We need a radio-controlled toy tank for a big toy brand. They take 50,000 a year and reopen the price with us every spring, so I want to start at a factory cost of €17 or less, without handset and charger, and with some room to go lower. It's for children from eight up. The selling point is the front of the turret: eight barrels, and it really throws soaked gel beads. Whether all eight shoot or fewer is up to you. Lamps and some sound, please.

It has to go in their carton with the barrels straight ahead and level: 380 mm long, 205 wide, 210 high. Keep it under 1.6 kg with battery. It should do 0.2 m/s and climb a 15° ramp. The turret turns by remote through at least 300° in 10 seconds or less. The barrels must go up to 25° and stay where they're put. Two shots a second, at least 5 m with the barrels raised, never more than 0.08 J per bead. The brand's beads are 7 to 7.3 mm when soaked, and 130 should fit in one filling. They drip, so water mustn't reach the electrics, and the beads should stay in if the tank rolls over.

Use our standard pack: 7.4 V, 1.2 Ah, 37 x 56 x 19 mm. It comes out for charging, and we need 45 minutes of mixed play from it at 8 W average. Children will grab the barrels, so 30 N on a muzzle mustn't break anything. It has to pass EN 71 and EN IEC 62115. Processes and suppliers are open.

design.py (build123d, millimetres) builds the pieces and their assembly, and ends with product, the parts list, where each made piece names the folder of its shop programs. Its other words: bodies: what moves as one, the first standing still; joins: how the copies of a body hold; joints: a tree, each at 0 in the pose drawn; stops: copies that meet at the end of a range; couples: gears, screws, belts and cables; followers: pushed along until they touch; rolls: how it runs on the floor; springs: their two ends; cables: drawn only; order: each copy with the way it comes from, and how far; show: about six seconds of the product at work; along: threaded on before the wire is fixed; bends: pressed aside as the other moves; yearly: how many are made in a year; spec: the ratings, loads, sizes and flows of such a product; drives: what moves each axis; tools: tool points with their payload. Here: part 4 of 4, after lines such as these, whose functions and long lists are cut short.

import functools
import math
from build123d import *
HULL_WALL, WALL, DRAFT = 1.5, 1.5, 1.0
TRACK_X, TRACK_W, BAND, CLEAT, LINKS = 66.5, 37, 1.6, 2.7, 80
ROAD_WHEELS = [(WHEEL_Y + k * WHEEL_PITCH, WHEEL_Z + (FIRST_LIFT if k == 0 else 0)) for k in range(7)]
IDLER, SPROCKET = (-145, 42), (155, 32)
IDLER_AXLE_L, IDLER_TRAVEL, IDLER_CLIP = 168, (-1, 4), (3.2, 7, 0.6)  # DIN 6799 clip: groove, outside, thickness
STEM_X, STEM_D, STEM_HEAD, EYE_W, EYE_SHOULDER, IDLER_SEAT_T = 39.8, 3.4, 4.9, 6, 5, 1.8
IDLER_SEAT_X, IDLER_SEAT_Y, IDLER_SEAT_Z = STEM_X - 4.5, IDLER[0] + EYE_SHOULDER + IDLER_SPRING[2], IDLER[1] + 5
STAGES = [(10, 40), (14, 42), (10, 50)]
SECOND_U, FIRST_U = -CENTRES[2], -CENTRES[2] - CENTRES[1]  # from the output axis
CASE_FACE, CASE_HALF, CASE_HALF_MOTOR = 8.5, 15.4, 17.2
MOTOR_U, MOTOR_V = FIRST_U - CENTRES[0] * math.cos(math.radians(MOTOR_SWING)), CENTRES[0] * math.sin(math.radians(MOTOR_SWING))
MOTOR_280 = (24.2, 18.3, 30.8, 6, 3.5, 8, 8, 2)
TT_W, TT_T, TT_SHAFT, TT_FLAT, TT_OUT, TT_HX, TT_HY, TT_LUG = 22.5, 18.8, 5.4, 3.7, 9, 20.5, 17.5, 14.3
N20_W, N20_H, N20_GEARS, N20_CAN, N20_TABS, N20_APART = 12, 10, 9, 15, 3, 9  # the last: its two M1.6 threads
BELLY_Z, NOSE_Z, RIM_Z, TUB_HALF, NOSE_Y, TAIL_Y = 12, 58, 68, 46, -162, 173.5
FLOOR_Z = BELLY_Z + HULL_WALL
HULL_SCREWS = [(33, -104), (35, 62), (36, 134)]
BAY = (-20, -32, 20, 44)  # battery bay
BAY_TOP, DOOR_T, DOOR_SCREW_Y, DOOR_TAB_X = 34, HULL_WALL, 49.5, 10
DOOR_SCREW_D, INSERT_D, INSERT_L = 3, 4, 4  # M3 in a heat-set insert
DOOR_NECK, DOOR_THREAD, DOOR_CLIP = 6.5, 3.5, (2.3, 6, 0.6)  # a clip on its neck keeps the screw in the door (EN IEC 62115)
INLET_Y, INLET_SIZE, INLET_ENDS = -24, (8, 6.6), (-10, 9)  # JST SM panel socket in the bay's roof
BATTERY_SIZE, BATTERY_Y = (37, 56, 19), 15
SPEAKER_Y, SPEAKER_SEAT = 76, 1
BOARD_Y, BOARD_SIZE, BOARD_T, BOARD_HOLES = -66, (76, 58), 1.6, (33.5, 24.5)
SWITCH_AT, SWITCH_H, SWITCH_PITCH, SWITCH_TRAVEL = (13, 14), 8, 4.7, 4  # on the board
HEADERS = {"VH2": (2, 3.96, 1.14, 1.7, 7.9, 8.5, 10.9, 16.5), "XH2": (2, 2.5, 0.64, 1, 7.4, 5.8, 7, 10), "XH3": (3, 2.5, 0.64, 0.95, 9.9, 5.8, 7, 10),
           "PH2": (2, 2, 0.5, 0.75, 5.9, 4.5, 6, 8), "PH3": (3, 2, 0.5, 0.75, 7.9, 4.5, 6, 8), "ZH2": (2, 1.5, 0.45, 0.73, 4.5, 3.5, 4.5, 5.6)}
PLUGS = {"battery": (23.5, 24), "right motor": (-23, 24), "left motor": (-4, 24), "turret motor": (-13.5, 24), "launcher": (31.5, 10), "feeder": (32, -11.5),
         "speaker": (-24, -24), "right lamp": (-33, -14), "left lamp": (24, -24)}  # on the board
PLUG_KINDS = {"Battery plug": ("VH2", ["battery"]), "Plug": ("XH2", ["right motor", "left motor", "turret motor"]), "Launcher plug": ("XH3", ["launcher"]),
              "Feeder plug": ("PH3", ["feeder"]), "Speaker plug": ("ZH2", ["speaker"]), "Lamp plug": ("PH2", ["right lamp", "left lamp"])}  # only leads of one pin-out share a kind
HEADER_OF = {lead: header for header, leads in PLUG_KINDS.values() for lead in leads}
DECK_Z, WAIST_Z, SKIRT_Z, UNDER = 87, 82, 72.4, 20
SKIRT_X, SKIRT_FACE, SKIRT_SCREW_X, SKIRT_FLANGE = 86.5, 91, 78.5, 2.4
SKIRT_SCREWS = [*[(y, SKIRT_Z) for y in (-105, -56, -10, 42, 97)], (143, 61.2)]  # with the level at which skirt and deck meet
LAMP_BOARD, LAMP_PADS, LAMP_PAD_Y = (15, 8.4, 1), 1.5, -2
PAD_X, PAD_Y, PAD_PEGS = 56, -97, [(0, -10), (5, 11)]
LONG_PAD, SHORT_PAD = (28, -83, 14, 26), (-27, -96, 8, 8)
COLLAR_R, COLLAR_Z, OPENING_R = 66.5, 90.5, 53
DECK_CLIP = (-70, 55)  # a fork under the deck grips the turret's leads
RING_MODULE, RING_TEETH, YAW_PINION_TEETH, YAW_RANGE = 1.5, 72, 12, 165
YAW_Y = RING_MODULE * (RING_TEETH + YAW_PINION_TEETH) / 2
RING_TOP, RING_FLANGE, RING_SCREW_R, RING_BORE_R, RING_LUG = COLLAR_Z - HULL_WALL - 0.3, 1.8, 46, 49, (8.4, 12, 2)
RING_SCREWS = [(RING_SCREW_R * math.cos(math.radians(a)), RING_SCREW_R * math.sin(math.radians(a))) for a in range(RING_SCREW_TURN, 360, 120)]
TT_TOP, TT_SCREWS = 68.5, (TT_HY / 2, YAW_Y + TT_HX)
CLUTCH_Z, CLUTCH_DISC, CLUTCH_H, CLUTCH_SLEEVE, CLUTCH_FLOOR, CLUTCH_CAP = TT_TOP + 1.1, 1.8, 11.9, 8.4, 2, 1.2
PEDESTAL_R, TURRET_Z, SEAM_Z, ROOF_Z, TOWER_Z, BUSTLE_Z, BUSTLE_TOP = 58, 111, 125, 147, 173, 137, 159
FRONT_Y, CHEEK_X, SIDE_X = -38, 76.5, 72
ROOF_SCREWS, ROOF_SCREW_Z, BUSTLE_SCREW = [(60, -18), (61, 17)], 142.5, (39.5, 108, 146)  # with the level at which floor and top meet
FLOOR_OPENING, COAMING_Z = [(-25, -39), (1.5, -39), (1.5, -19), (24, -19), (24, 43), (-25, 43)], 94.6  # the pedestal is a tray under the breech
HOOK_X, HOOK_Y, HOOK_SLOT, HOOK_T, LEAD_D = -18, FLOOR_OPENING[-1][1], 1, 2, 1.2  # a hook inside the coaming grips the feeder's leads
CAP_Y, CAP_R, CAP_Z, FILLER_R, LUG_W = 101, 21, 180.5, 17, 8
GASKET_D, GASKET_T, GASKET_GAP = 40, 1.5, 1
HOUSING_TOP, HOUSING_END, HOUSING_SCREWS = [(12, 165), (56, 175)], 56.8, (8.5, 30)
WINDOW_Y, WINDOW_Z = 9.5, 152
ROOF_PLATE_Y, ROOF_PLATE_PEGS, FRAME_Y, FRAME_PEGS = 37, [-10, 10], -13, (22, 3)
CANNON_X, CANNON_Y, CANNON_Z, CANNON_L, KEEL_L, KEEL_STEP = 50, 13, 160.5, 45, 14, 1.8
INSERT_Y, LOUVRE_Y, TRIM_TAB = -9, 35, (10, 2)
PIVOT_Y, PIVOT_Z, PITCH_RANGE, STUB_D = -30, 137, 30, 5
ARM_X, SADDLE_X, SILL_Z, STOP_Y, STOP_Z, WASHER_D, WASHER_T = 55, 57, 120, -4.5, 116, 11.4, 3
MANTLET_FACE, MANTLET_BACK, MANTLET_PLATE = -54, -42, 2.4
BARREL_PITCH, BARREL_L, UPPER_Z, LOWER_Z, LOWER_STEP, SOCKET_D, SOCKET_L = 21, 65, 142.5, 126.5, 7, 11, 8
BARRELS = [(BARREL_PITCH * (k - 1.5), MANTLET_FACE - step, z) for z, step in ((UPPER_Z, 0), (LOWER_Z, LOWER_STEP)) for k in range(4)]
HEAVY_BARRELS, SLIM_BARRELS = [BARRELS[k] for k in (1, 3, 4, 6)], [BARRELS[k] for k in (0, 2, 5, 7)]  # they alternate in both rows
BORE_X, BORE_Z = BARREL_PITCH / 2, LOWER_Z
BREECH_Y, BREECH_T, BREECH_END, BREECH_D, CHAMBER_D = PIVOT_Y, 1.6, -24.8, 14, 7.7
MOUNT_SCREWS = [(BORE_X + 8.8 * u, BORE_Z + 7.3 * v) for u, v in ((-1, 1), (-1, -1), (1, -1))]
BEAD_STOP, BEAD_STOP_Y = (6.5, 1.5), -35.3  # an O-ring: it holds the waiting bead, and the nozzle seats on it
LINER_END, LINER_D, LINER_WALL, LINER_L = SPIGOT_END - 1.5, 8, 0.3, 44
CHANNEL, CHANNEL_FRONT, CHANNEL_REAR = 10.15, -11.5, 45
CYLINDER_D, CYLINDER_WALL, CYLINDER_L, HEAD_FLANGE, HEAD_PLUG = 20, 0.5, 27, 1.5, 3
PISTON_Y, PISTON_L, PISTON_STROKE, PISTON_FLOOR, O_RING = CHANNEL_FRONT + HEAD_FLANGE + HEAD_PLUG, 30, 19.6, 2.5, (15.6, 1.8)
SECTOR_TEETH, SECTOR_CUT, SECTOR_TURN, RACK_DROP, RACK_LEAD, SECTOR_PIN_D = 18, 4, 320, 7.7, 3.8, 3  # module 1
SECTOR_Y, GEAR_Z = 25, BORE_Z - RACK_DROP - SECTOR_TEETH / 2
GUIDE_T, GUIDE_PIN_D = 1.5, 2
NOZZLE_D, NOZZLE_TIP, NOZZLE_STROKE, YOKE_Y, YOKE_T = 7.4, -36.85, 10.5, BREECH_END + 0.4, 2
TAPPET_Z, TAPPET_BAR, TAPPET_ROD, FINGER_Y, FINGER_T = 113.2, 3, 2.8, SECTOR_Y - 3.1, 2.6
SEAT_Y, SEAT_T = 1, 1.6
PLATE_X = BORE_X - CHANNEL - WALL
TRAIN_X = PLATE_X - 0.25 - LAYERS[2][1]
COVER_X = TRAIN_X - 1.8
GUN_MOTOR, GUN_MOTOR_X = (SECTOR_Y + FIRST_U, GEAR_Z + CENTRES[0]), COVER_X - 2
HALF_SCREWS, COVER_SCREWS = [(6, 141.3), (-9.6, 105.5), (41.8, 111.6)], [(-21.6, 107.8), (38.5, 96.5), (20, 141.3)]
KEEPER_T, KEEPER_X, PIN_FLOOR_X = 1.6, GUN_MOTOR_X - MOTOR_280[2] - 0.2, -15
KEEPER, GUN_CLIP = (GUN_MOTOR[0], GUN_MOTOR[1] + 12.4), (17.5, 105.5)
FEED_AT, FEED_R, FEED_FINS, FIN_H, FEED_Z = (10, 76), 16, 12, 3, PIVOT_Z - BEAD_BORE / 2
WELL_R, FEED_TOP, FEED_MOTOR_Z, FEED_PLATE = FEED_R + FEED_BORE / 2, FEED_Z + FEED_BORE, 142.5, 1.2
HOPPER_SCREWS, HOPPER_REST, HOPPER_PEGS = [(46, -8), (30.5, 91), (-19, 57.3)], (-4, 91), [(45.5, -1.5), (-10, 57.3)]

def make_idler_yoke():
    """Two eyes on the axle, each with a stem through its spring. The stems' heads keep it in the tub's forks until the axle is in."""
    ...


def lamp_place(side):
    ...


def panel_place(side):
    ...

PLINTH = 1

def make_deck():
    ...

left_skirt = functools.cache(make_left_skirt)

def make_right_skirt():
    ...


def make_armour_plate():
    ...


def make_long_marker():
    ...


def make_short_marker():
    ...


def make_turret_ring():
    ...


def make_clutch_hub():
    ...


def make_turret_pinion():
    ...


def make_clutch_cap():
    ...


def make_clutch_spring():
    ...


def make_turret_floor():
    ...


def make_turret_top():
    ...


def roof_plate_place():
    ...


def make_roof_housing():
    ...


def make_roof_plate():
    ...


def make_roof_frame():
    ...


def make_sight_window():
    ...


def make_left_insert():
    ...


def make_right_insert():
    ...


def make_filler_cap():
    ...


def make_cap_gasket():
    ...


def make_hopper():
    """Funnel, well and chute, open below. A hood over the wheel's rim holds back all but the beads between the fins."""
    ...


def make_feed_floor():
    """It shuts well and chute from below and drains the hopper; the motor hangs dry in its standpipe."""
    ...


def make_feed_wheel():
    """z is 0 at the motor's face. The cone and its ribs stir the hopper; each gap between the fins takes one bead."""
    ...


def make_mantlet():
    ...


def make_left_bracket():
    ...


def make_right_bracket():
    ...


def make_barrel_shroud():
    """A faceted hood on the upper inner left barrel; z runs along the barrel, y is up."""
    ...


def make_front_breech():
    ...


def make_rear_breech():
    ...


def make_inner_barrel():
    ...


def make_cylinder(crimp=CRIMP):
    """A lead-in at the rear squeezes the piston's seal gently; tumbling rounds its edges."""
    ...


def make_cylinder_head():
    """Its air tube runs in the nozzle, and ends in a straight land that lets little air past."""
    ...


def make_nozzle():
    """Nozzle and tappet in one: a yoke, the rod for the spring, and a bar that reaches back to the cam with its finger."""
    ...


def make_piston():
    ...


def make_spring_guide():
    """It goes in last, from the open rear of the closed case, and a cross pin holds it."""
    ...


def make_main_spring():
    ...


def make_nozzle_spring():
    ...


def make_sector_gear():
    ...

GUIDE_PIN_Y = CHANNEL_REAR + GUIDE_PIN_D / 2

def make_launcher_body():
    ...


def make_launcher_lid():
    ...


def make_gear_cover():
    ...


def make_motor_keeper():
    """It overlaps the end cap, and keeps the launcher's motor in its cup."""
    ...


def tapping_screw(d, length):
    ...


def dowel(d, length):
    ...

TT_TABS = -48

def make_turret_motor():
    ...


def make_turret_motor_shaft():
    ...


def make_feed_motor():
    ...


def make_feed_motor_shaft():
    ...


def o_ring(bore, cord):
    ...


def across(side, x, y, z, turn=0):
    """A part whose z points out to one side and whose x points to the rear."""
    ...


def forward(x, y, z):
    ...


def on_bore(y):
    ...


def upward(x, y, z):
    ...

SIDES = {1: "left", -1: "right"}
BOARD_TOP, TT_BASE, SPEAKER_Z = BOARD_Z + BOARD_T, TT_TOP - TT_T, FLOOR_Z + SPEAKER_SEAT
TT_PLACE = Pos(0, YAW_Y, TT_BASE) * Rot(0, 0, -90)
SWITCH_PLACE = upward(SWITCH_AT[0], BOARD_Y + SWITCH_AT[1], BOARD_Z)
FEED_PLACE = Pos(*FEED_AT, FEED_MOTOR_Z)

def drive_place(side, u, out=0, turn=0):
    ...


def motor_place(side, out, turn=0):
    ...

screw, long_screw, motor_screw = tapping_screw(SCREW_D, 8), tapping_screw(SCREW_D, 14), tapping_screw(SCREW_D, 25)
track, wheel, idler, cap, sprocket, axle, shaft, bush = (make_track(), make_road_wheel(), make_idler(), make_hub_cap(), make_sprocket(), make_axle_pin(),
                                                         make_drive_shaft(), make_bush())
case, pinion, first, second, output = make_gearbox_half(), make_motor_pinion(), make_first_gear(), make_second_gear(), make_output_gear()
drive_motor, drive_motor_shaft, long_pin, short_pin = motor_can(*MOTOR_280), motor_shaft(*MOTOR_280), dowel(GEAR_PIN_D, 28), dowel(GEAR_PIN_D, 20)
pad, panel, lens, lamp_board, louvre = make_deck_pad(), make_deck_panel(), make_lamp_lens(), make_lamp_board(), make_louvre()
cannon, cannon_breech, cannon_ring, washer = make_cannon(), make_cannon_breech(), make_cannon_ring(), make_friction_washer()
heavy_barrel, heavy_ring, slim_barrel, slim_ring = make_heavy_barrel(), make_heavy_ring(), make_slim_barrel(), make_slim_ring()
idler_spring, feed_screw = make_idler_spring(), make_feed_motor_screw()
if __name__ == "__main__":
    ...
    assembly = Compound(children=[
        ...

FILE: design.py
        Pos(0, *IDLER) * make_idler_yoke(),  # Idler yoke-1
        *[forward(side * STEM_X, IDLER_SEAT_Y, IDLER[1]) * idler_spring for side in SIDES],  # Idler spring
        *[across(1, side * TRACK_X, 0, 0) * track for side in SIDES],  # Track
        Location() * make_deck(),  # Deck-1
        *[upward(side * x, y, RIM_Z - HULL_WALL) * screw for side in SIDES for x, y in HULL_SCREWS],  # Hull screw
        Location() * left_skirt(),  # Left skirt-1
        Location() * make_right_skirt(),  # Right skirt-1
        *[upward(side * SKIRT_SCREW_X, y, z - SKIRT_FLANGE) * screw for side in SIDES for y, z in SKIRT_SCREWS],  # Skirt screw
        Location() * make_armour_plate(),  # Armour plate-1
        *[Pos(side * PAD_X, PAD_Y, DECK_Z + PLINTH) * pad for side in SIDES],  # Deck pad
        Pos(*LONG_PAD[:2], WAIST_Z) * make_long_marker(),  # Long marker-1
        Pos(*SHORT_PAD[:2], WAIST_Z) * make_short_marker(),  # Short marker-1
        *[panel_place(side) * panel for side in SIDES],  # Deck panel
        *[lamp_place(side) * lens for side in SIDES],  # Lamp lens
        *[lamp_place(side) * lamp_board for side in SIDES],  # Lamp board
        TT_PLACE * make_turret_motor(),  # Turret motor-1
        TT_PLACE * make_turret_motor_shaft(),  # Turret motor shaft-1
        *[upward(side * TT_SCREWS[0], TT_SCREWS[1], TT_BASE) * motor_screw for side in SIDES],  # Turret motor screw
        Pos(0, YAW_Y, CLUTCH_Z) * Rot(0, 0, -90) * make_clutch_hub(),  # Clutch hub-1
        Pos(0, YAW_Y, CLUTCH_Z + CLUTCH_DISC) * make_turret_pinion(),  # Turret pinion-1
        Pos(0, YAW_Y, CLUTCH_Z + CLUTCH_DISC + CLUTCH_FLOOR) * make_clutch_spring(),  # Clutch spring-1
        Pos(0, YAW_Y, CLUTCH_Z + CLUTCH_H) * make_clutch_cap(),  # Clutch cap-1
        Pos(0, YAW_Y, CLUTCH_Z + CLUTCH_H + CLUTCH_CAP) * tapping_screw(2.2, 10),  # Clutch screw-1
        Pos(0, 0, RING_TOP) * make_turret_ring(),  # Turret ring-1
        *[upward(x, y, RING_TOP - RING_FLANGE) * screw for x, y in RING_SCREWS],  # Ring screw
        Location() * make_turret_floor(),  # Turret floor-1
        Location() * make_turret_top(),  # Turret top-1
        *[Pos(side * x, y, ROOF_SCREW_Z + WALL) * screw for side in SIDES for x, y in ROOF_SCREWS],  # Roof screw
        *[upward(side * BUSTLE_SCREW[0], BUSTLE_SCREW[1], BUSTLE_SCREW[2] - WALL) * screw for side in SIDES],  # Bustle screw
        Location() * make_roof_housing(),  # Roof housing-1
        *[upward(side * HOUSING_SCREWS[0], HOUSING_SCREWS[1], ROOF_Z - WALL) * screw for side in SIDES],  # Housing screw
        roof_plate_place() * make_roof_plate(),  # Roof plate-1
        Pos(0, FRAME_Y, ROOF_Z) * make_roof_frame(),  # Roof frame-1
        Pos(0, WINDOW_Y, WINDOW_Z) * make_sight_window(),  # Sight window-1
        Pos(CHEEK_X, INSERT_Y, SEAM_Z) * make_left_insert(),  # Left insert-1
        Pos(-CHEEK_X, INSERT_Y, SEAM_Z) * make_right_insert(),  # Right insert-1
        *[Pos(side * SIDE_X, LOUVRE_Y, SEAM_Z) * Rot(0, 0, 90 - 90 * side) * louvre for side in SIDES],  # Louvre
        *[forward(side * CANNON_X, CANNON_Y + CANNON_L, CANNON_Z) * cannon for side in SIDES],  # Cannon
        *[forward(side * CANNON_X, CANNON_Y + CANNON_L, CANNON_Z) * Rot(0, 180, 0) * cannon_breech for side in SIDES],  # Cannon breech
        *[forward(side * CANNON_X, CANNON_Y, CANNON_Z) * cannon_ring for side in SIDES],  # Cannon ring
        Pos(0, CAP_Y, CAP_Z) * make_filler_cap(),  # Filler cap-1
        Pos(0, CAP_Y, CAP_Z + GASKET_GAP - GASKET_T) * make_cap_gasket(),  # Cap gasket-1
        Location() * make_hopper(),  # Hopper-1
        Location() * make_feed_floor(),  # Feed floor-1
        *[Pos(x, y, FEED_Z + WALL) * screw for x, y in HOPPER_SCREWS],  # Hopper screw
        FEED_PLACE * make_feed_motor(),  # Feed motor-1
        FEED_PLACE * make_feed_motor_shaft(),  # Feed motor shaft-1
        *[FEED_PLACE * Pos(side * N20_APART / 2, 0, FEED_PLATE) * feed_screw for side in SIDES],  # Feed motor screw
        FEED_PLACE * make_feed_wheel(),  # Feed wheel-1
        Location() * make_mantlet(),  # Mantlet-1
        Location() * make_left_bracket(),  # Left bracket-1
        Location() * make_right_bracket(),  # Right bracket-1
        *[forward(x, y, z) * Rot(0, 0, 90) * heavy_barrel for x, y, z in HEAVY_BARRELS],  # Heavy barrel
        *[forward(x, y - BARREL_L, z) * heavy_ring for x, y, z in HEAVY_BARRELS],  # Heavy ring
        *[forward(x, y, z) * Rot(0, 0, 90) * slim_barrel for x, y, z in SLIM_BARRELS],  # Slim barrel
        *[forward(x, y - BARREL_L, z) * slim_ring for x, y, z in SLIM_BARRELS],  # Slim ring
        forward(*BARRELS[2]) * make_barrel_shroud(),  # Barrel shroud-1
        *[across(side, side * ARM_X, PIVOT_Y, PIVOT_Z) * washer for side in SIDES],  # Friction washer
        Location() * make_front_breech(),  # Front breech-1
        Location() * make_rear_breech(),  # Rear breech-1
        on_bore(BEAD_STOP_Y) * o_ring(*BEAD_STOP),  # Bead stop-1
        forward(BORE_X, LINER_END, BORE_Z) * make_inner_barrel(),  # Inner barrel-1
        Location() * make_launcher_body(),  # Launcher body-1
        Location() * make_launcher_lid(),  # Launcher lid-1
        Location() * make_gear_cover(),  # Gear cover-1
        *[across(1, BORE_X + 1.8, y, z) * screw for y, z in HALF_SCREWS],  # Lid screw
        *[across(-1, PLATE_X - 1.8, y, z) * screw for y, z in COVER_SCREWS],  # Cover screw
        *[forward(x, BREECH_Y - BREECH_T - WALL, z) * long_screw for x, z in MOUNT_SCREWS],  # Launcher screw
        across(1, GUN_MOTOR_X, *GUN_MOTOR) * drive_motor,  # Launcher motor-1
        across(1, GUN_MOTOR_X, *GUN_MOTOR) * drive_motor_shaft,  # Launcher motor shaft-1
        across(-1, KEEPER_X, *KEEPER) * make_motor_keeper(),  # Motor keeper-1
        across(-1, KEEPER_X - KEEPER_T, *KEEPER) * screw,  # Keeper screw-1
        across(-1, GUN_MOTOR_X + MOTOR_280[5], *GUN_MOTOR, 90) * pinion,  # Motor pinion-3
        across(1, TRAIN_X, SECTOR_Y + FIRST_U, GEAR_Z) * first,  # First gear-3
        across(1, TRAIN_X, SECTOR_Y + SECOND_U, GEAR_Z) * second,  # Second gear-3
        across(1, TRAIN_X, SECTOR_Y, GEAR_Z) * make_sector_gear(),  # Sector gear-1
        *[across(1, PIN_FLOOR_X, SECTOR_Y + u, GEAR_Z) * short_pin for u in (FIRST_U, SECOND_U)],  # Launcher pin
        across(1, PIN_FLOOR_X, SECTOR_Y, GEAR_Z) * dowel(SECTOR_PIN_D, 35),  # Sector pin-1
        Location() * make_nozzle(),  # Nozzle-1
        forward(BORE_X, SEAT_Y, TAPPET_Z) * make_nozzle_spring(),  # Nozzle spring-1
        on_bore(CHANNEL_FRONT) * make_cylinder_head(),  # Cylinder head-1
        on_bore(CHANNEL_FRONT + HEAD_FLANGE) * make_cylinder(),  # Cylinder-1
        on_bore(PISTON_Y) * make_piston(),  # Piston-1
        on_bore(PISTON_Y + 1.75 + O_RING[1] / 2) * o_ring(*O_RING),  # Piston seal-1
        on_bore(PISTON_Y + PISTON_FLOOR) * make_main_spring(),  # Main spring-1
        on_bore(CHANNEL_REAR) * make_spring_guide(),  # Spring guide-1
        across(1, BORE_X - 12, GUIDE_PIN_Y, BORE_Z) * dowel(GUIDE_PIN_D, 24),  # Guide pin-1
    ])


# ======== the product
def copies(name, *numbers):
    return [f"{name}-{k}" for k in numbers]


def some(name, count, first=1):
    return copies(name, *range(first, first + count))


def made(name, material="ABS", finish="#1d1d20 plastic", **more):
    return {name: {"folder": name.lower().replace(" ", "_"), "material": material, "finish": finish, **more}}


def unit(bought, *parts):
    return {name: {"bought": bought, "material": material, "finish": finish, "grams": grams} for name, material, finish, grams in parts}


def hinge(name, on, at, axis=(1, 0, 0), **more):
    return {"name": name, "type": "hinge", "on": on, "moves": name, "at": list(at), "axis": list(axis), **more}


def put(names, way=None, travel=40, **more):
    names = [names] if isinstance(names, str) else names
    return {"put": names, **({"from": list(way), "travel": travel} if way else {}), **more}


def group(name, *steps):
    return {"group": name, "steps": list(steps)}


def point(place, x=0, y=0, z=0):
    return [round(v, 2) for v in (place * Pos(x, y, z)).position]


def heading(place, x=0, y=0, z=1):
    return [round(b - a, 2) for a, b in zip(point(place), point(place, x, y, z))]


RED, SILVER, NATURAL, ACETAL = "#d0141e plastic", "#b9bcc2 paint", "white plastic", "acetal (POM)"
UP, DOWN, LEFT, RIGHT, AHEAD, BEHIND = (0, 0, 1), (0, 0, -1), (1, 0, 0), (-1, 0, 0), (0, -1, 0), (0, 1, 0)

pieces = {}
for name in ("Tub", "Battery door", "Deck", "Left skirt", "Right skirt", "Armour plate", "Deck panel", "Road wheel", "Gearbox half", "Turret floor", "Turret top", "Roof housing",
             "Cannon", "Cannon breech", "Mantlet", "Heavy barrel", "Slim barrel", "Barrel shroud", "Front breech", "Rear breech"):
    pieces |= made(name)
for name in ("Deck pad", "Long marker", "Short marker", "Left insert", "Right insert", "Cannon ring", "Heavy ring", "Slim ring", "Filler cap"):
    pieces |= made(name, finish=RED)
for name in ("Hub cap", "Roof plate", "Roof frame", "Louvre", "Left bracket", "Right bracket"):
    pieces |= made(name, finish=SILVER)
for name in ("Motor pinion", "Second gear", "Bush", "Turret ring", "Clutch hub", "Clutch cap", "Nozzle", "Cylinder head", "Piston", "Spring guide", "Feed wheel", "Idler yoke"):
    pieces |= made(name, ACETAL, NATURAL)
for name in ("First gear", "Output gear", "Sector gear", "Turret pinion"):
    pieces |= made(name, "PA6", NATURAL)
for name in ("Launcher body", "Launcher lid", "Gear cover", "Motor keeper"):
    pieces |= made(name, finish=NATURAL)
for name in ("Axle pin", "Drive shaft", "Idler axle"):
    pieces |= made(name, "cold-heading steel C10C", "nickel")
for name in ("Clutch spring", "Main spring", "Nozzle spring", "Idler spring"):
    pieces |= made(name, "stainless steel 304", "stainless steel")
for name in ("Keeper screw", "Board screw", "Gearbox foot screw", "Hull screw", "Skirt screw", "Ring screw", "Roof screw", "Bustle screw", "Housing screw", "Hopper screw", "Lid screw", "Cover screw"):
    pieces[name] = {"bought": "TAPPING 2.6x8"}
pieces |= (made("Sprocket", ACETAL) | made("Idler", ACETAL) | made("Cap gasket", "foam", "black rubber")
           | made("Track", "TPE", "black rubber") | made("Lamp lens", "PC", "#ff2848 plastic") | made("Sight window", "PC", RED) | made("Hopper", "PP", NATURAL) | made("Feed floor", "PP", NATURAL)
           | made("Friction washer", "rubber NBR", "black rubber") | made("Inner barrel", "aluminium 6063-T6", "aluminium") | made("Cylinder", "brass C260", "brass", set=True)
           | made("Main board", "FR4", "green") | made("Lamp board", "FR4", "white") | made("Gearbox divider", "PET", NATURAL)
           | {"Gearbox screw": {"bought": "TAPPING 2.6x14"}, "Launcher screw": {"bought": "TAPPING 2.6x14"}, "Turret motor screw": {"bought": "TAPPING 2.6x25"}, "Clutch screw": {"bought": "TAPPING 2.2x10"},
              "Gearbox pin": {"bought": "ISO2338 2x28"}, "Launcher pin": {"bought": "ISO2338 2x20"}, "Sector pin": {"bought": "ISO2338 3x35"}, "Guide pin": {"bought": "ISO2338 2x24"},
              "Feed motor screw": {"bought": "ISO7045 M1.6x2.5"}, "Door insert": {"bought": "INSERT M3x4"}, "Door clip": {"bought": "DIN6799 2.3"}, "Idler clip": {"bought": "DIN6799 3.2"},
              "Piston seal": {"bought": "ORING 15.6x1.8", "material": "silicone"}, "Bead stop": {"bought": "ORING 6.5x1.5", "material": "silicone"}}  # both 40 Shore A; the piston's is greased
           | unit("captive pan head screw M3x10, neck 2.3", ("Door screw", "steel", "zinc steel", 0.7))
           | unit("small brushed DC motor 280, 6 V, 9500 rpm, shaft 8 long, with 100 nF suppression capacitor",
                  *[part for use in ("Drive", "Launcher") for part in ((f"{use} motor", "steel", "zinc steel", 41.5), (f"{use} motor shaft", "steel", "steel", 0.3))])
           | unit("micro metal gear motor N20, 6 V, 200 rpm", ("Feed motor", "steel", "zinc steel", 8.5), ("Feed motor shaft", "steel", "steel", 1.5))
           | unit("TT gear motor 1:220, 3-6 V, 45 rpm, shaft on one side, with 100 nF suppression capacitor", ("Turret motor", "abs", "yellow plastic", 28.4), ("Turret motor shaft", "nylon", NATURAL, 0.8))
           | unit("slide switch SPDT, 12.7 x 6.9, 4 mm travel, lever 4, 3 A", ("Main switch", "zinc steel", "zinc steel", 1.5), ("Switch lever", "pom", "black plastic", 0.3))
           | unit("lithium-ion battery pack 7.4 V 1.2 Ah, two 18500 cells with protection board and thermistor", ("Battery", "lithium cells in shrink sleeve", "blue plastic", 70))
           | unit("small loudspeaker 28 x 5, 32 ohm, 0.25 W", ("Speaker", "zinc steel", "zinc steel", 5.2), ("Speaker cone", "paper or polyester film", "black", 0.16),
                  ("Speaker gasket", "grey board", "grey", 0.08), ("Speaker terminals", "epoxy board with solder pads", "green", 0.03))
           | unit("JST SM 2-pin panel socket with its keyed plug, 3 A", ("Battery socket", "nylon", "black plastic", 1.2))
           | unit("JST XH 2-pin header with its keyed plug, 3 A", ("Plug", "nylon", NATURAL, 0.4))
           | unit("JST VH 2-pin header with its keyed plug, 10 A", ("Battery plug", "nylon", NATURAL, 1.2))
           | unit("JST XH 3-pin header with its keyed plug, 3 A", ("Launcher plug", "nylon", NATURAL, 0.5))
           | unit("JST PH 3-pin header with its keyed plug, 2 A", ("Feeder plug", "nylon", NATURAL, 0.3))

           | unit("JST ZH 2-pin header with its keyed plug, 1 A", ("Speaker plug", "nylon", NATURAL, 0.1))
           | unit("JST PH 2-pin header with its keyed plug, 2 A", ("Lamp plug", "nylon", NATURAL, 0.2)))

pieces["Speaker cone"]["flexible"] = True
pieces["Door screw"]["threads"] = [{"male": True, "d": DOOR_SCREW_D, "pitch": 0.5, "from": [0, 0, -DOOR_NECK], "to": [0, 0, -DOOR_NECK - DOOR_THREAD]}]
pieces["Feed motor"]["threads"] = [{"male": False, "d": 1.6, "pitch": 0.35, "from": [side * N20_APART / 2, 0, 0], "to": [side * N20_APART / 2, 0, -1.5]} for side in SIDES]

barrels, rings = some("Heavy barrel", 4) + some("Slim barrel", 4), some("Heavy ring", 4) + some("Slim ring", 4)
plugs = [copy for kind, (_, leads) in PLUG_KINDS.items() for copy in some(kind, len(leads))]
turret_trim = ["Roof plate-1", "Roof frame-1", "Sight window-1", "Left insert-1", "Right insert-1", *[c for n in ("Louvre", "Cannon", "Cannon breech", "Cannon ring") for c in some(n, 2)]]
bodies = {
    "hull": ["Tub-1"],
    "switch": ["Switch lever-1"],
    "yaw pinion": ["Turret motor shaft-1", "Clutch hub-1", "Turret pinion-1", "Clutch spring-1", "Clutch cap-1", "Clutch screw-1"],
    "idler yoke": ["Idler yoke-1"], "idler axle": ["Idler axle-1", "Idler clip-1"],
    "turret": ["Turret floor-1", "Turret top-1", "Turret ring-1", "Roof housing-1", "Hopper-1", "Feed floor-1", "Feed motor-1", *turret_trim, *some("Ring screw", 3), *some("Roof screw", 4),
               *some("Bustle screw", 2), *some("Housing screw", 2), *some("Hopper screw", 3), *some("Feed motor screw", 2)],
    "feed wheel": ["Feed wheel-1", "Feed motor shaft-1"],
    "cap": ["Filler cap-1", "Cap gasket-1"],
    "barrels": ["Mantlet-1", "Left bracket-1", "Right bracket-1", "Barrel shroud-1", "Front breech-1", "Rear breech-1", "Inner barrel-1", "Launcher body-1", "Launcher lid-1", "Gear cover-1", "Launcher motor-1", "Sector pin-1",
                "Bead stop-1", "Motor keeper-1", "Keeper screw-1", "Spring guide-1", "Main spring-1", "Nozzle spring-1", *barrels, *rings, *some("Friction washer", 2), *some("Launcher pin", 2), *some("Lid screw", 3),
                *some("Cover screw", 3), *some("Launcher screw", 3), "Cylinder-1", "Cylinder head-1", "Guide pin-1"],
    "sector": ["Sector gear-1"], "launcher second gear": ["Second gear-3"], "launcher first gear": ["First gear-3"], "launcher rotor": ["Launcher motor shaft-1", "Motor pinion-3"],
    "piston": ["Piston-1", "Piston seal-1"], "nozzle": ["Nozzle-1"],
}
joints = [
    hinge("turret", "hull", (0, 0, COLLAR_Z), UP, range=[-YAW_RANGE, YAW_RANGE]),
    hinge("yaw pinion", "hull", (0, YAW_Y, TT_TOP), UP),
    hinge("barrels", "turret", (0, PIVOT_Y, PIVOT_Z), RIGHT, range=[0, PITCH_RANGE], holds_by=["Friction washer-1", "Turret floor-1"]),
    hinge("sector", "barrels", (BORE_X, SECTOR_Y, GEAR_Z), RIGHT),
    hinge("launcher second gear", "barrels", (TRAIN_X, SECTOR_Y + SECOND_U, GEAR_Z), RIGHT),
    hinge("launcher first gear", "barrels", (TRAIN_X, SECTOR_Y + FIRST_U, GEAR_Z), RIGHT),
    hinge("launcher rotor", "barrels", (GUN_MOTOR_X, *GUN_MOTOR), RIGHT),
    hinge("feed wheel", "turret", (*FEED_AT, FEED_MOTOR_Z), DOWN),
    {"name": "piston", "type": "slide", "on": "barrels", "moves": "piston", "at": [BORE_X, PISTON_Y, BORE_Z], "axis": list(BEHIND), "range": [0, PISTON_STROKE]},
    {"name": "nozzle", "type": "slide", "on": "barrels", "moves": "nozzle", "at": [BORE_X, YOKE_Y, BORE_Z], "axis": list(BEHIND), "range": [0, NOZZLE_STROKE]},
    {"name": "idler yoke", "type": "slide", "on": "hull", "moves": "idler yoke", "at": [0, *IDLER], "axis": list(AHEAD), "range": list(IDLER_TRAVEL)},
    hinge("idler axle", "idler yoke", (0, *IDLER)),
    hinge("cap", "turret", (0, CAP_Y, CAP_Z), UP, range=[0, 90], holds_by=["Cap gasket-1", "Turret top-1"]),  # at 90 it lifts out
    {"name": "switch", "type": "slide", "on": "hull", "moves": "switch", "at": point(SWITCH_PLACE, z=SWITCH_H), "axis": list(LEFT), "range": [0, SWITCH_TRAVEL], "holds_by": ["Main switch-1", "Switch lever-1"]},
]
couples = [{"follows": "yaw pinion", "drive": "turret", "ratio": -RING_TEETH / YAW_PINION_TEETH, "between": ["Turret pinion-1", "Turret ring-1"]}]
joins = [["Door insert-1", "Tub-1", "press"],  # set in hot
         ["Battery socket-1", "Tub-1", "snap"], ["Door clip-1", "Door screw-1", "snap"], ["Cap gasket-1", "Filler cap-1", "glue"], ["Speaker gasket-1", "Tub-1", "glue"], ["Main switch-1", "Main board-1", "solder"], *[[c, "Main board-1", "solder"] for c in plugs],
         *[[c, "Deck-1", "glue"] for c in ("Armour plate-1", "Long marker-1", "Short marker-1", *[c for n in ("Deck pad", "Deck panel", "Lamp lens", "Lamp board") for c in some(n, 2)])],
         ["Roof plate-1", "Roof housing-1", "glue"], ["Sight window-1", "Roof housing-1", "glue"], ["Roof frame-1", "Turret top-1", "glue"],
         *[[c, "Turret floor-1", "glue"] for c in ("Left insert-1", "Right insert-1", *some("Louvre", 2))],
         *[[c, "Mantlet-1", "glue"] for c in ("Left bracket-1", "Right bracket-1", "Inner barrel-1", *barrels)], ["Barrel shroud-1", "Slim barrel-2", "glue"],
         *[[*pair, "glue"] for pair in zip(rings, barrels)],
         ["Launcher motor-1", "Gear cover-1", "press"], ["Motor pinion-3", "Launcher motor shaft-1", "press"], ["Cylinder head-1", "Cylinder-1", "crimp"],
         *[[c, "Gear cover-1", "press"] for c in ("Sector pin-1", *some("Launcher pin", 2))], ["Guide pin-1", "Launcher lid-1", "press"], ["Feed wheel-1", "Feed motor shaft-1", "press"]]


def gear_train(name, driven, last, k):
    """The three spur stages from a sprocket or the sector back to its motor."""
    shafts, gears = [driven, f"{name} second gear", f"{name} first gear", f"{name} rotor"], [last, f"Second gear-{k}", f"First gear-{k}", f"Motor pinion-{k}"]
    return [{"follows": shafts[n + 1], "drive": shafts[n], "ratio": -large / small, "between": [gears[n + 1], gears[n]]} for n, (small, large) in enumerate(STAGES[::-1])]


couples += gear_train("launcher", "sector", "Sector gear-1", 3)
motor_groups, running_gear, wheels_on_floor = [], [], []
for k, (side, name) in enumerate(SIDES.items(), 1):
    out, drive = (side, 0, 0), f"{name} sprocket"
    wheels = [(f"{name} wheel {n + 1}", 7 * (k - 1) + n + 1, at) for n, at in enumerate(ROAD_WHEELS)]
    bodies |= {drive: [f"Sprocket-{k}", f"Hub cap-{14 + k}", f"Drive shaft-{k}", f"Output gear-{k}"], f"{name} second gear": [f"Second gear-{k}"], f"{name} first gear": [f"First gear-{k}"],
               f"{name} rotor": [f"Drive motor shaft-{k}", f"Motor pinion-{k}"], f"{name} idler": [f"Idler-{k}"], **{body: [f"Road wheel-{n}", f"Hub cap-{n}"] for body, n, _ in wheels}}
    joints += [hinge(drive, "hull", (side * TRACK_X, *SPROCKET)), hinge(f"{name} idler", "idler axle", (side * TRACK_X, *IDLER)), *[hinge(body, "hull", (side * TRACK_X, *at)) for body, _, at in wheels],
               *[hinge(f"{name} {shaft}", "hull", point(drive_place(side, u, 4))) for shaft, u in (("second gear", SECOND_U), ("first gear", FIRST_U))],
               hinge(f"{name} rotor", "hull", point(motor_place(side, 4)))]
    couples += gear_train(name, drive, f"Output gear-{k}", k)
    couples += [{"follows": body, "drive": drive, "between": [copy, f"Sprocket-{k}"], "belt": f"Track-{k}"} for body, copy in [(f"{name} idler", f"Idler-{k}"), *[(body, f"Road wheel-{n}") for body, n, _ in wheels]]]
    joins += [[f"Drive motor-{k}", f"Gearbox half-{k}", "press"], [f"Motor pinion-{k}", f"Drive motor shaft-{k}", "press"], [f"Bush-{k}", "Tub-1", "press"],
              *[[f"Drive shaft-{k}", f"{n}-{k}", "press"] for n in ("Sprocket", "Output gear")], [f"Hub cap-{14 + k}", f"Sprocket-{k}", "press"],
              *[[f"Hub cap-{n}", f"Road wheel-{n}", "glue"] for _, n, _ in wheels], *[[c, "Tub-1", "press"] for c in some("Axle pin", 7, 7 * k - 6)],
              [f"Cannon-{k}", "Turret top-1", "glue"], *[[f"Cannon {n}-{k}", f"Cannon-{k}", "glue"] for n in ("breech", "ring")]]
    motor_groups.append(group(f"{name} motor", put([f"Drive motor-{k}", f"Drive motor shaft-{k}"]), put(f"Motor pinion-{k}", (-side, 0, 0), 10)))
    running_gear += [put(f"Bush-{k}", out, 15), put(some("Road wheel", 7, 7 * k - 6), out), put(some("Hub cap", 7, 7 * k - 6), out, 15), put(some("Axle pin", 7, 7 * k - 6), out),
                     group(drive, put(f"Sprocket-{k}"), put(f"Hub cap-{14 + k}", out, 10), put(f"Drive shaft-{k}", out, 90)), put(f"@{drive}", out, 90)]
    wheels_on_floor += [[drive, f"Sprocket-{k}"]]

order = [
    *motor_groups,
    group("gearbox", put("Gearbox half-2"), put(some("Gearbox pin", 2), LEFT),
          *[put(c, LEFT) for c in ("Output gear-2", "Second gear-2", "First gear-2", "Gearbox divider-1", "First gear-1", "Second gear-1", "Output gear-1", "Gearbox half-1")],
          put(some("Gearbox screw", 2), LEFT, 30), put(some("Gearbox screw", 2, 3), RIGHT, 30), put("@left motor", LEFT), put("@right motor", RIGHT)),
    group("board", put("Main board-1"), put(["Main switch-1", "Switch lever-1"], DOWN, 10), put(plugs, UP, 10)),
    group("launcher motor", put(["Launcher motor-1", "Launcher motor shaft-1"]), put("Motor pinion-3", LEFT, 10)),
    group("pump head", put("Cylinder head-1"), put("Cylinder-1", BEHIND, 10)),
    group("air pump", put("Piston-1"), put("Piston seal-1", AHEAD, 10), put("@pump head", AHEAD, 30), put("Nozzle-1", path=[[0, -4, 0], [0, 0, -12]]), put("Nozzle spring-1", BEHIND, 30)),
    group("launcher", put("Gear cover-1"), put([*some("Launcher pin", 2), "Sector pin-1"], LEFT, 10), *[put(c, LEFT) for c in ("First gear-3", "Second gear-3", "Sector gear-1", "Launcher body-1")],
          put(some("Cover screw", 3), RIGHT), put("@air pump", LEFT, 30), put("Launcher lid-1", LEFT), put(some("Lid screw", 3), LEFT, 20),
          put("Main spring-1", BEHIND, 60), put("Spring guide-1", BEHIND, 30), put("Guide pin-1", LEFT, 30), put("@launcher motor", RIGHT), put("Motor keeper-1", RIGHT, 10), put("Keeper screw-1", RIGHT, 15)),
    group("breech", put("Front breech-1"), put("Bead stop-1", AHEAD, 10), put("Rear breech-1", BEHIND, 10)),
    group("gun", put("Mantlet-1"), put("@breech", BEHIND), put("@launcher", BEHIND, 50), put(some("Launcher screw", 3), AHEAD), put("Inner barrel-1", AHEAD, 60),
          put(barrels, AHEAD, 85), put(rings, AHEAD, 15), put("Barrel shroud-1", UP, 20), put(["Left bracket-1", "Right bracket-1"], AHEAD, 80),
          put("Friction washer-1", LEFT, 20), put("Friction washer-2", RIGHT, 20)),
    *[group(f"cannon {k}", put(f"Cannon-{k}"), put(f"Cannon breech-{k}", BEHIND, 10), put(f"Cannon ring-{k}", AHEAD, 10)) for k in (1, 2)],
    group("roof", put("Turret top-1"), put("Roof housing-1", UP), put(some("Housing screw", 2), DOWN), put("Roof plate-1", heading(roof_plate_place()), 20), put(["Roof frame-1", "Sight window-1"], UP),
          put(["@cannon 1"], UP), put(["@cannon 2"], UP)),
    group("feeder", put("Feed floor-1"), put(["Feed motor-1", "Feed motor shaft-1"], DOWN), put(some("Feed motor screw", 2), UP, 15), put("Feed wheel-1", UP, 25)),
    group("whole turret", put("Turret floor-1"), put("@gun", UP, 70), put("@feeder", UP), put("Hopper-1", UP), put(some("Hopper screw", 3), UP, 50),
          put("@roof", UP, 70), put(some("Roof screw", 4), UP, 20), put(some("Bustle screw", 2), DOWN, 60),
          put(["Left insert-1", "Louvre-1"], LEFT, 15), put(["Right insert-1", "Louvre-2"], RIGHT, 15)),
    group("yaw drive", put(["Turret motor-1", "Turret motor shaft-1"]), *[put(c, UP, 20) for c in ("Clutch hub-1", "Turret pinion-1", "Clutch spring-1", "Clutch cap-1", "Clutch screw-1")]),
    group("upper hull", put("Deck-1"), put(["Armour plate-1", "Long marker-1", "Short marker-1", *some("Deck pad", 2)], UP, 20),
          *[put(f"Deck panel-{k}", heading(panel_place(side)), 20) for k, side in enumerate(SIDES, 1)], *[put(some(n, 2), heading(lamp_place(1)), 20) for n in ("Lamp board", "Lamp lens")],
          put("Left skirt-1", LEFT, 25), put("Right skirt-1", RIGHT, 25), put(some("Skirt screw", 2 * len(SKIRT_SCREWS)), DOWN, 60), put("@whole turret", UP, 20), put("Turret ring-1", DOWN, 70), put(some("Ring screw", 3), DOWN, 70),
          put("@yaw drive", DOWN, 70), put(some("Turret motor screw", 2), DOWN, 50)),
    group("tensioner", put("Idler yoke-1"), put(some("Idler spring", 2), BEHIND, 32)),
    group("lid", put("Filler cap-1"), put("Cap gasket-1", DOWN, 10)),
    group("door", put("Battery door-1"), put("Door screw-1", DOWN, 15), put("Door clip-1", RIGHT, 10)),
    put("Tub-1"), put("Door insert-1", DOWN, 15), put("Battery socket-1", DOWN, 35), put("@gearbox", UP, 70), put(some("Gearbox foot screw", 4), UP, 50), put(["Speaker-1", "Speaker cone-1", "Speaker gasket-1", "Speaker terminals-1"], UP, 70), put("@board", UP, 70), put(some("Board screw", 4), UP, 60), *running_gear,
    put("@tensioner", UP), put("Idler-1", LEFT), put("Idler axle-1", LEFT, 180), put("Idler-2", RIGHT), put("Idler clip-1", UP, 15),
    *[put(c, in_place="wound") for c in some("Track", 2)],  # closed loops, laid over the wheels with the idlers pushed back
    put("@upper hull", UP, 60), put(some("Hull screw", 6), DOWN, 75), put("Battery-1", DOWN),
    put("@door", path=[[0, 2.4, -0.4], [0, 0, -20]], turn={"at": [0, BAY[1] - 2, FLOOR_Z], "axis": list(RIGHT), "angle": 12}),  # its screw hangs back on its neck, and is driven last
    put("@lid", UP, 20, turn={"at": [0, CAP_Y, CAP_Z], "axis": list(UP), "angle": 90}),
]


def pair(plug, run, ends, d=LEAD_D):
    """A red and a black lead from a plug on the board, side by side along run, each to its own terminal."""
    (x, y), (pins, pitch, *_, mated) = PLUGS[plug], HEADERS[HEADER_OF[plug]]
    leads = []
    for way, colour, end in zip((-1, 1), ("red plastic", "black plastic"), ends):
        start = ["hull", [x + way * (pins - 1) * pitch / 2, BOARD_Y + y, BOARD_TOP + mated], list(UP)]
        leads.append({"d": d, "finish": colour, "through": [start, *[[body, [u + way * d / 2, v, w]] for body, (u, v, w) in run], *[[body, list(at)] for body, at in end]]})
    return leads


def in_hull(*points):
    return [("hull", p) for p in points]


# Supply: Battery-1 gives 7.4 V, 1.2 A while driving and under 3 A with every motor stalled, through the socket in its bay, a 3 A resettable fuse and the main switch on Main board-1.
# Rails: 7.4 V for three DRV8231 bridges (4.5 V and up; pulsed to 80% for the 6 V motors) and two MOSFETs; 3.3 V, 0.2 A from a regulator for radio controller and speaker.
# Bridges 1 and 2: the drive motors, which shunts limit to 1.2 A. Bridge 3: the turret motor, limited to 0.5 A. Resistors hold every input low until the controller has started.
# MOSFET 1: the launcher motor, behind a 1.1 A resettable fuse, and the feed motor, behind 68 ohms, so that it stalls at 0.09 A and 0.6 N against a full chute.
# Their pairs are gripped at gear cover and coaming, and come down through the ring in a slack loop to the deck's fork. All leads from the deck have a loop that lets it stand 100 mm off the tub while they are plugged in.
# Plugs: VH for the battery, XH 2-pin for the three bridges, XH 3-pin for the launcher, PH 3-pin for the feeder, PH 2-pin for the lamps, ZH for the speaker.
# MOSFET 2: both lamp boards (11 mA each). MOSFET 3: the speaker. There are no brakes or encoders; the main switch cuts all drives, and so does loss of radio.
low, high = (BAY_TOP + z for z in INLET_ENDS)
cables = pair("battery", in_hull((20, -39, 52), (10, -31, 57)), [in_hull((x + 1.5, INLET_Y - 1, high + 7), (x, INLET_Y, high)) for x in (-1.25, 1.25)], 1.7)
cables += [{"d": 1.6, "finish": colour, "through": [["hull", [x, INLET_Y, low], list(DOWN)], ["hull", [x, BATTERY_Y - BATTERY_SIZE[1] / 2, low - 7], list(BEHIND)]]}
           for x, colour in ((-1.25, "red plastic"), (1.25, "black plastic"))]
for side, name in SIDES.items():
    x, y, z = side * (CASE_FACE + MOTOR_280[2] + 2), SPROCKET[0] + MOTOR_U - 1.2, SPROCKET[1] + side * MOTOR_V
    cables += pair(f"{name} motor", in_hull((PLUGS[f"{name} motor"][0], -32, 43), (side * 24, 20, 41), (side * 25, 62, 38), (side * 31, 88, 36)),
                   [in_hull((x - side * 2, 100, z + dz * 0.8), (x, y, z + dz)) for dz in (-8 * side, 8 * side)])
    loop = [(side * x, y, z) for x, y, z in ((27, -87, 44), (20, -98, 47), (8, -106, 40), (6, -120, 38), (12, -130, 46), (12, -122, 56), (10, -110, 62), (17, -108, 70), (25, -118, 71))]
    cables += pair(f"{name} lamp", in_hull(*loop, (side * 36, -128, 71.5), (side * 50, -137, 72)),
                   [in_hull(point(lamp_place(side), u, LAMP_PAD_Y, -5), point(lamp_place(side), u, LAMP_PAD_Y, 0)) for u in (-LAMP_PADS, LAMP_PADS)])
cables += pair("turret motor", in_hull((-13.5, -32, 45), (-17, 10, 46), (-18, 42, 46), (-26, 46, 53), (-33, 34, 55), (-33, 14, 57), (-26, 8, 57), (-22, 22, 55), (-19, 56, 55), (-18, 85, 54)),
               [in_hull((-12, 105, TT_BASE + TT_T / 2 + dz), (-1.1, YAW_Y - TT_TABS, TT_BASE + TT_T / 2 + dz)) for dz in (8.5, -8.5)])
cables += pair("speaker", in_hull((-24, -82, 42), (-29, -40, 40), (-29, 10, 30), (-25, 46, 26), (-8, 60, 25)), [in_hull((u, SPEAKER_Y - 9, SPEAKER_Z + 3.9)) for u in (-1.4, 1.4)], 0.9)


def to_turret(plug, rise):
    """From the plug round a service loop over the board, through the deck's fork and under the launcher; rise keeps the two pairs apart."""
    (x, y), (fork_y, fork_z) = PLUGS[plug], DECK_CLIP
    loop = [(x, BOARD_Y + y, 39 + rise), (20, -52, 43 + rise), (-4, -50, 44 + rise), (-20, -58, 46 + rise), (-21, -76, 50 + rise), (-11, -86, 54 + rise), (-1, -82, 56.5 + rise)]
    return in_hull(*loop, *[(0, fork_y + dy, fork_z + 1.5 + rise) for dy in (-4, 0, 4)], (0, -45, 55 + rise), (0, -20, 54 + rise), (0, -4, 54 + rise))


tabs_x = GUN_MOTOR_X - MOTOR_280[2] - 2.5
cables += pair("launcher", [*to_turret("launcher", 0), ("turret", (-8, 8, 56)), ("turret", (-20, 4, 60)), ("turret", (-21, -6, 70)),
                            *[("barrels", (COVER_X - 3, GUN_CLIP[0], GUN_CLIP[1] + dz)) for dz in (-9, -3, 3)], ("barrels", (-24, 17, 119)), ("barrels", (-38, 14, 128))],
               [[("barrels", (tabs_x, GUN_MOTOR[0] + 11, GUN_MOTOR[1] + 5)), ("barrels", (tabs_x, GUN_MOTOR[0] + 8, GUN_MOTOR[1]))],
                [("barrels", (tabs_x, GUN_MOTOR[0] + 10, GUN_MOTOR[1] - 5)), ("barrels", (tabs_x, GUN_MOTOR[0] - 2, GUN_MOTOR[1] - 8)), ("barrels", (tabs_x, GUN_MOTOR[0] - 8, GUN_MOTOR[1]))]])
tabs_z = FEED_MOTOR_Z - N20_GEARS - N20_CAN - 2
in_hook = [(HOOK_X, HOOK_Y - HOOK_SLOT / 2, z) for z in (COLLAR_Z - 3, COLLAR_Z, COAMING_Z, COAMING_Z + 3)]
cables += pair("feeder", [*to_turret("feeder", 2), *[("turret", p) for p in ((-7, 12, 60), (-17, 27, 66), (HOOK_X, 39, 77), *in_hook, (-15, 46, 112), (-6, 57, 117.5), (2, 66, 117.5))]],
               [[("turret", (FEED_AT[0] + dx, FEED_AT[1] - 4, tabs_z)), ("turret", (FEED_AT[0] + dx, FEED_AT[1], tabs_z))] for dx in (-4, 4)])

product = {
    "name": "Radio-controlled multi-barrel toy tank",
    "yearly": 50000,
    "pieces": pieces,
    "bodies": bodies,
    "joins": joins,
    "joints": joints,
    "couples": couples,
    "followers": [{"joint": "piston", "between": ["Piston-1", "Sector gear-1"], "toward": -1},
                  {"joint": "nozzle", "between": ["Nozzle-1", "Sector gear-1"], "toward": -1}],
    "bends": [[f"Track-{k}", f"Idler-{k}"] for k in (1, 2)],
    "stops": [{"joint": "barrels", "at": at, "between": ["Mantlet-1", "Turret floor-1"]} for at in (0, PITCH_RANGE)]
             + [{"joint": "turret", "at": at, "between": ["Turret ring-1", "Deck-1"]} for at in (-YAW_RANGE, YAW_RANGE)],
    "springs": [{"copy": "Main spring-1", "from": ["barrels", [BORE_X, CHANNEL_REAR - GUIDE_T, BORE_Z]], "to": ["piston", [BORE_X, PISTON_Y + PISTON_FLOOR, BORE_Z]]},
                {"copy": "Nozzle spring-1", "from": ["barrels", [BORE_X, SEAT_Y, TAPPET_Z]], "to": ["nozzle", [BORE_X, YOKE_Y + YOKE_T, TAPPET_Z]]},
                *[{"copy": f"Idler spring-{k}", "from": ["hull", [side * STEM_X, IDLER_SEAT_Y, IDLER[1]]], "to": ["idler yoke", [side * STEM_X, IDLER[0] + EYE_SHOULDER, IDLER[1]]]}
                  for k, side in enumerate(SIDES, 1)]],
    "drives": [*[{"joint": f"{name} sprocket", "by": [f"Drive motor-{k}", f"Drive motor shaft-{k}"], "rated": 0.08, "peak": 0.24, "speed": 800} for k, name in enumerate(SIDES.values(), 1)],
               {"joint": "turret", "by": ["Turret motor-1", "Turret motor shaft-1"], "rated": 0.15, "peak": 0.2, "speed": 40},  # the clutch limits it
               {"joint": "sector", "by": ["Launcher motor-1", "Launcher motor shaft-1"], "rated": 0.084, "peak": 0.24, "speed": 800},  # 2 N mm through 60:1 at 70%; the fuse limits it
               {"joint": "feed wheel", "by": ["Feed motor-1", "Feed motor shaft-1"], "rated": 0.008, "peak": 0.01, "speed": 600}],  # its resistor limits it
    "tools": [{"on": "Hopper-1", "at": [0, CAP_Y, 160], "payload_kg": 0.035}, {"on": "Heavy ring-4", "at": [BORE_X, MANTLET_FACE - LOWER_STEP - BARREL_L, BORE_Z], "payload_kg": 0.0002}],
    "rolls": {"along": list(AHEAD), "wheels": wheels_on_floor},
    "cables": cables,
    "order": order,
    "show": [{"move": {"roll": 120}, "seconds": 1.2}, {"move": {"turret": -90}, "seconds": 1.2}, {"move": {"turret": 80, "barrels": PITCH_RANGE}, "seconds": 1.6},
             {"move": {"sector": 720, "feed wheel": 720 / FEED_FINS}, "light": True, "seconds": 1.2, "steady": True}, {"move": {"turret": 0, "barrels": 0, "roll": 0}, "seconds": 1.2}],
    "spec": {"grams": 1250,
             "size": [None, 342, 186], "volts": 7.4, "watts": 8, "run_hours": 0.75, "loads": [{"joint": "barrels", "newtons": 30}],
             "work": [{"drive": "sector", "by": "motor", "out": "piston", "travel": 19, "newtons": 8, "rated": 84}]},
}
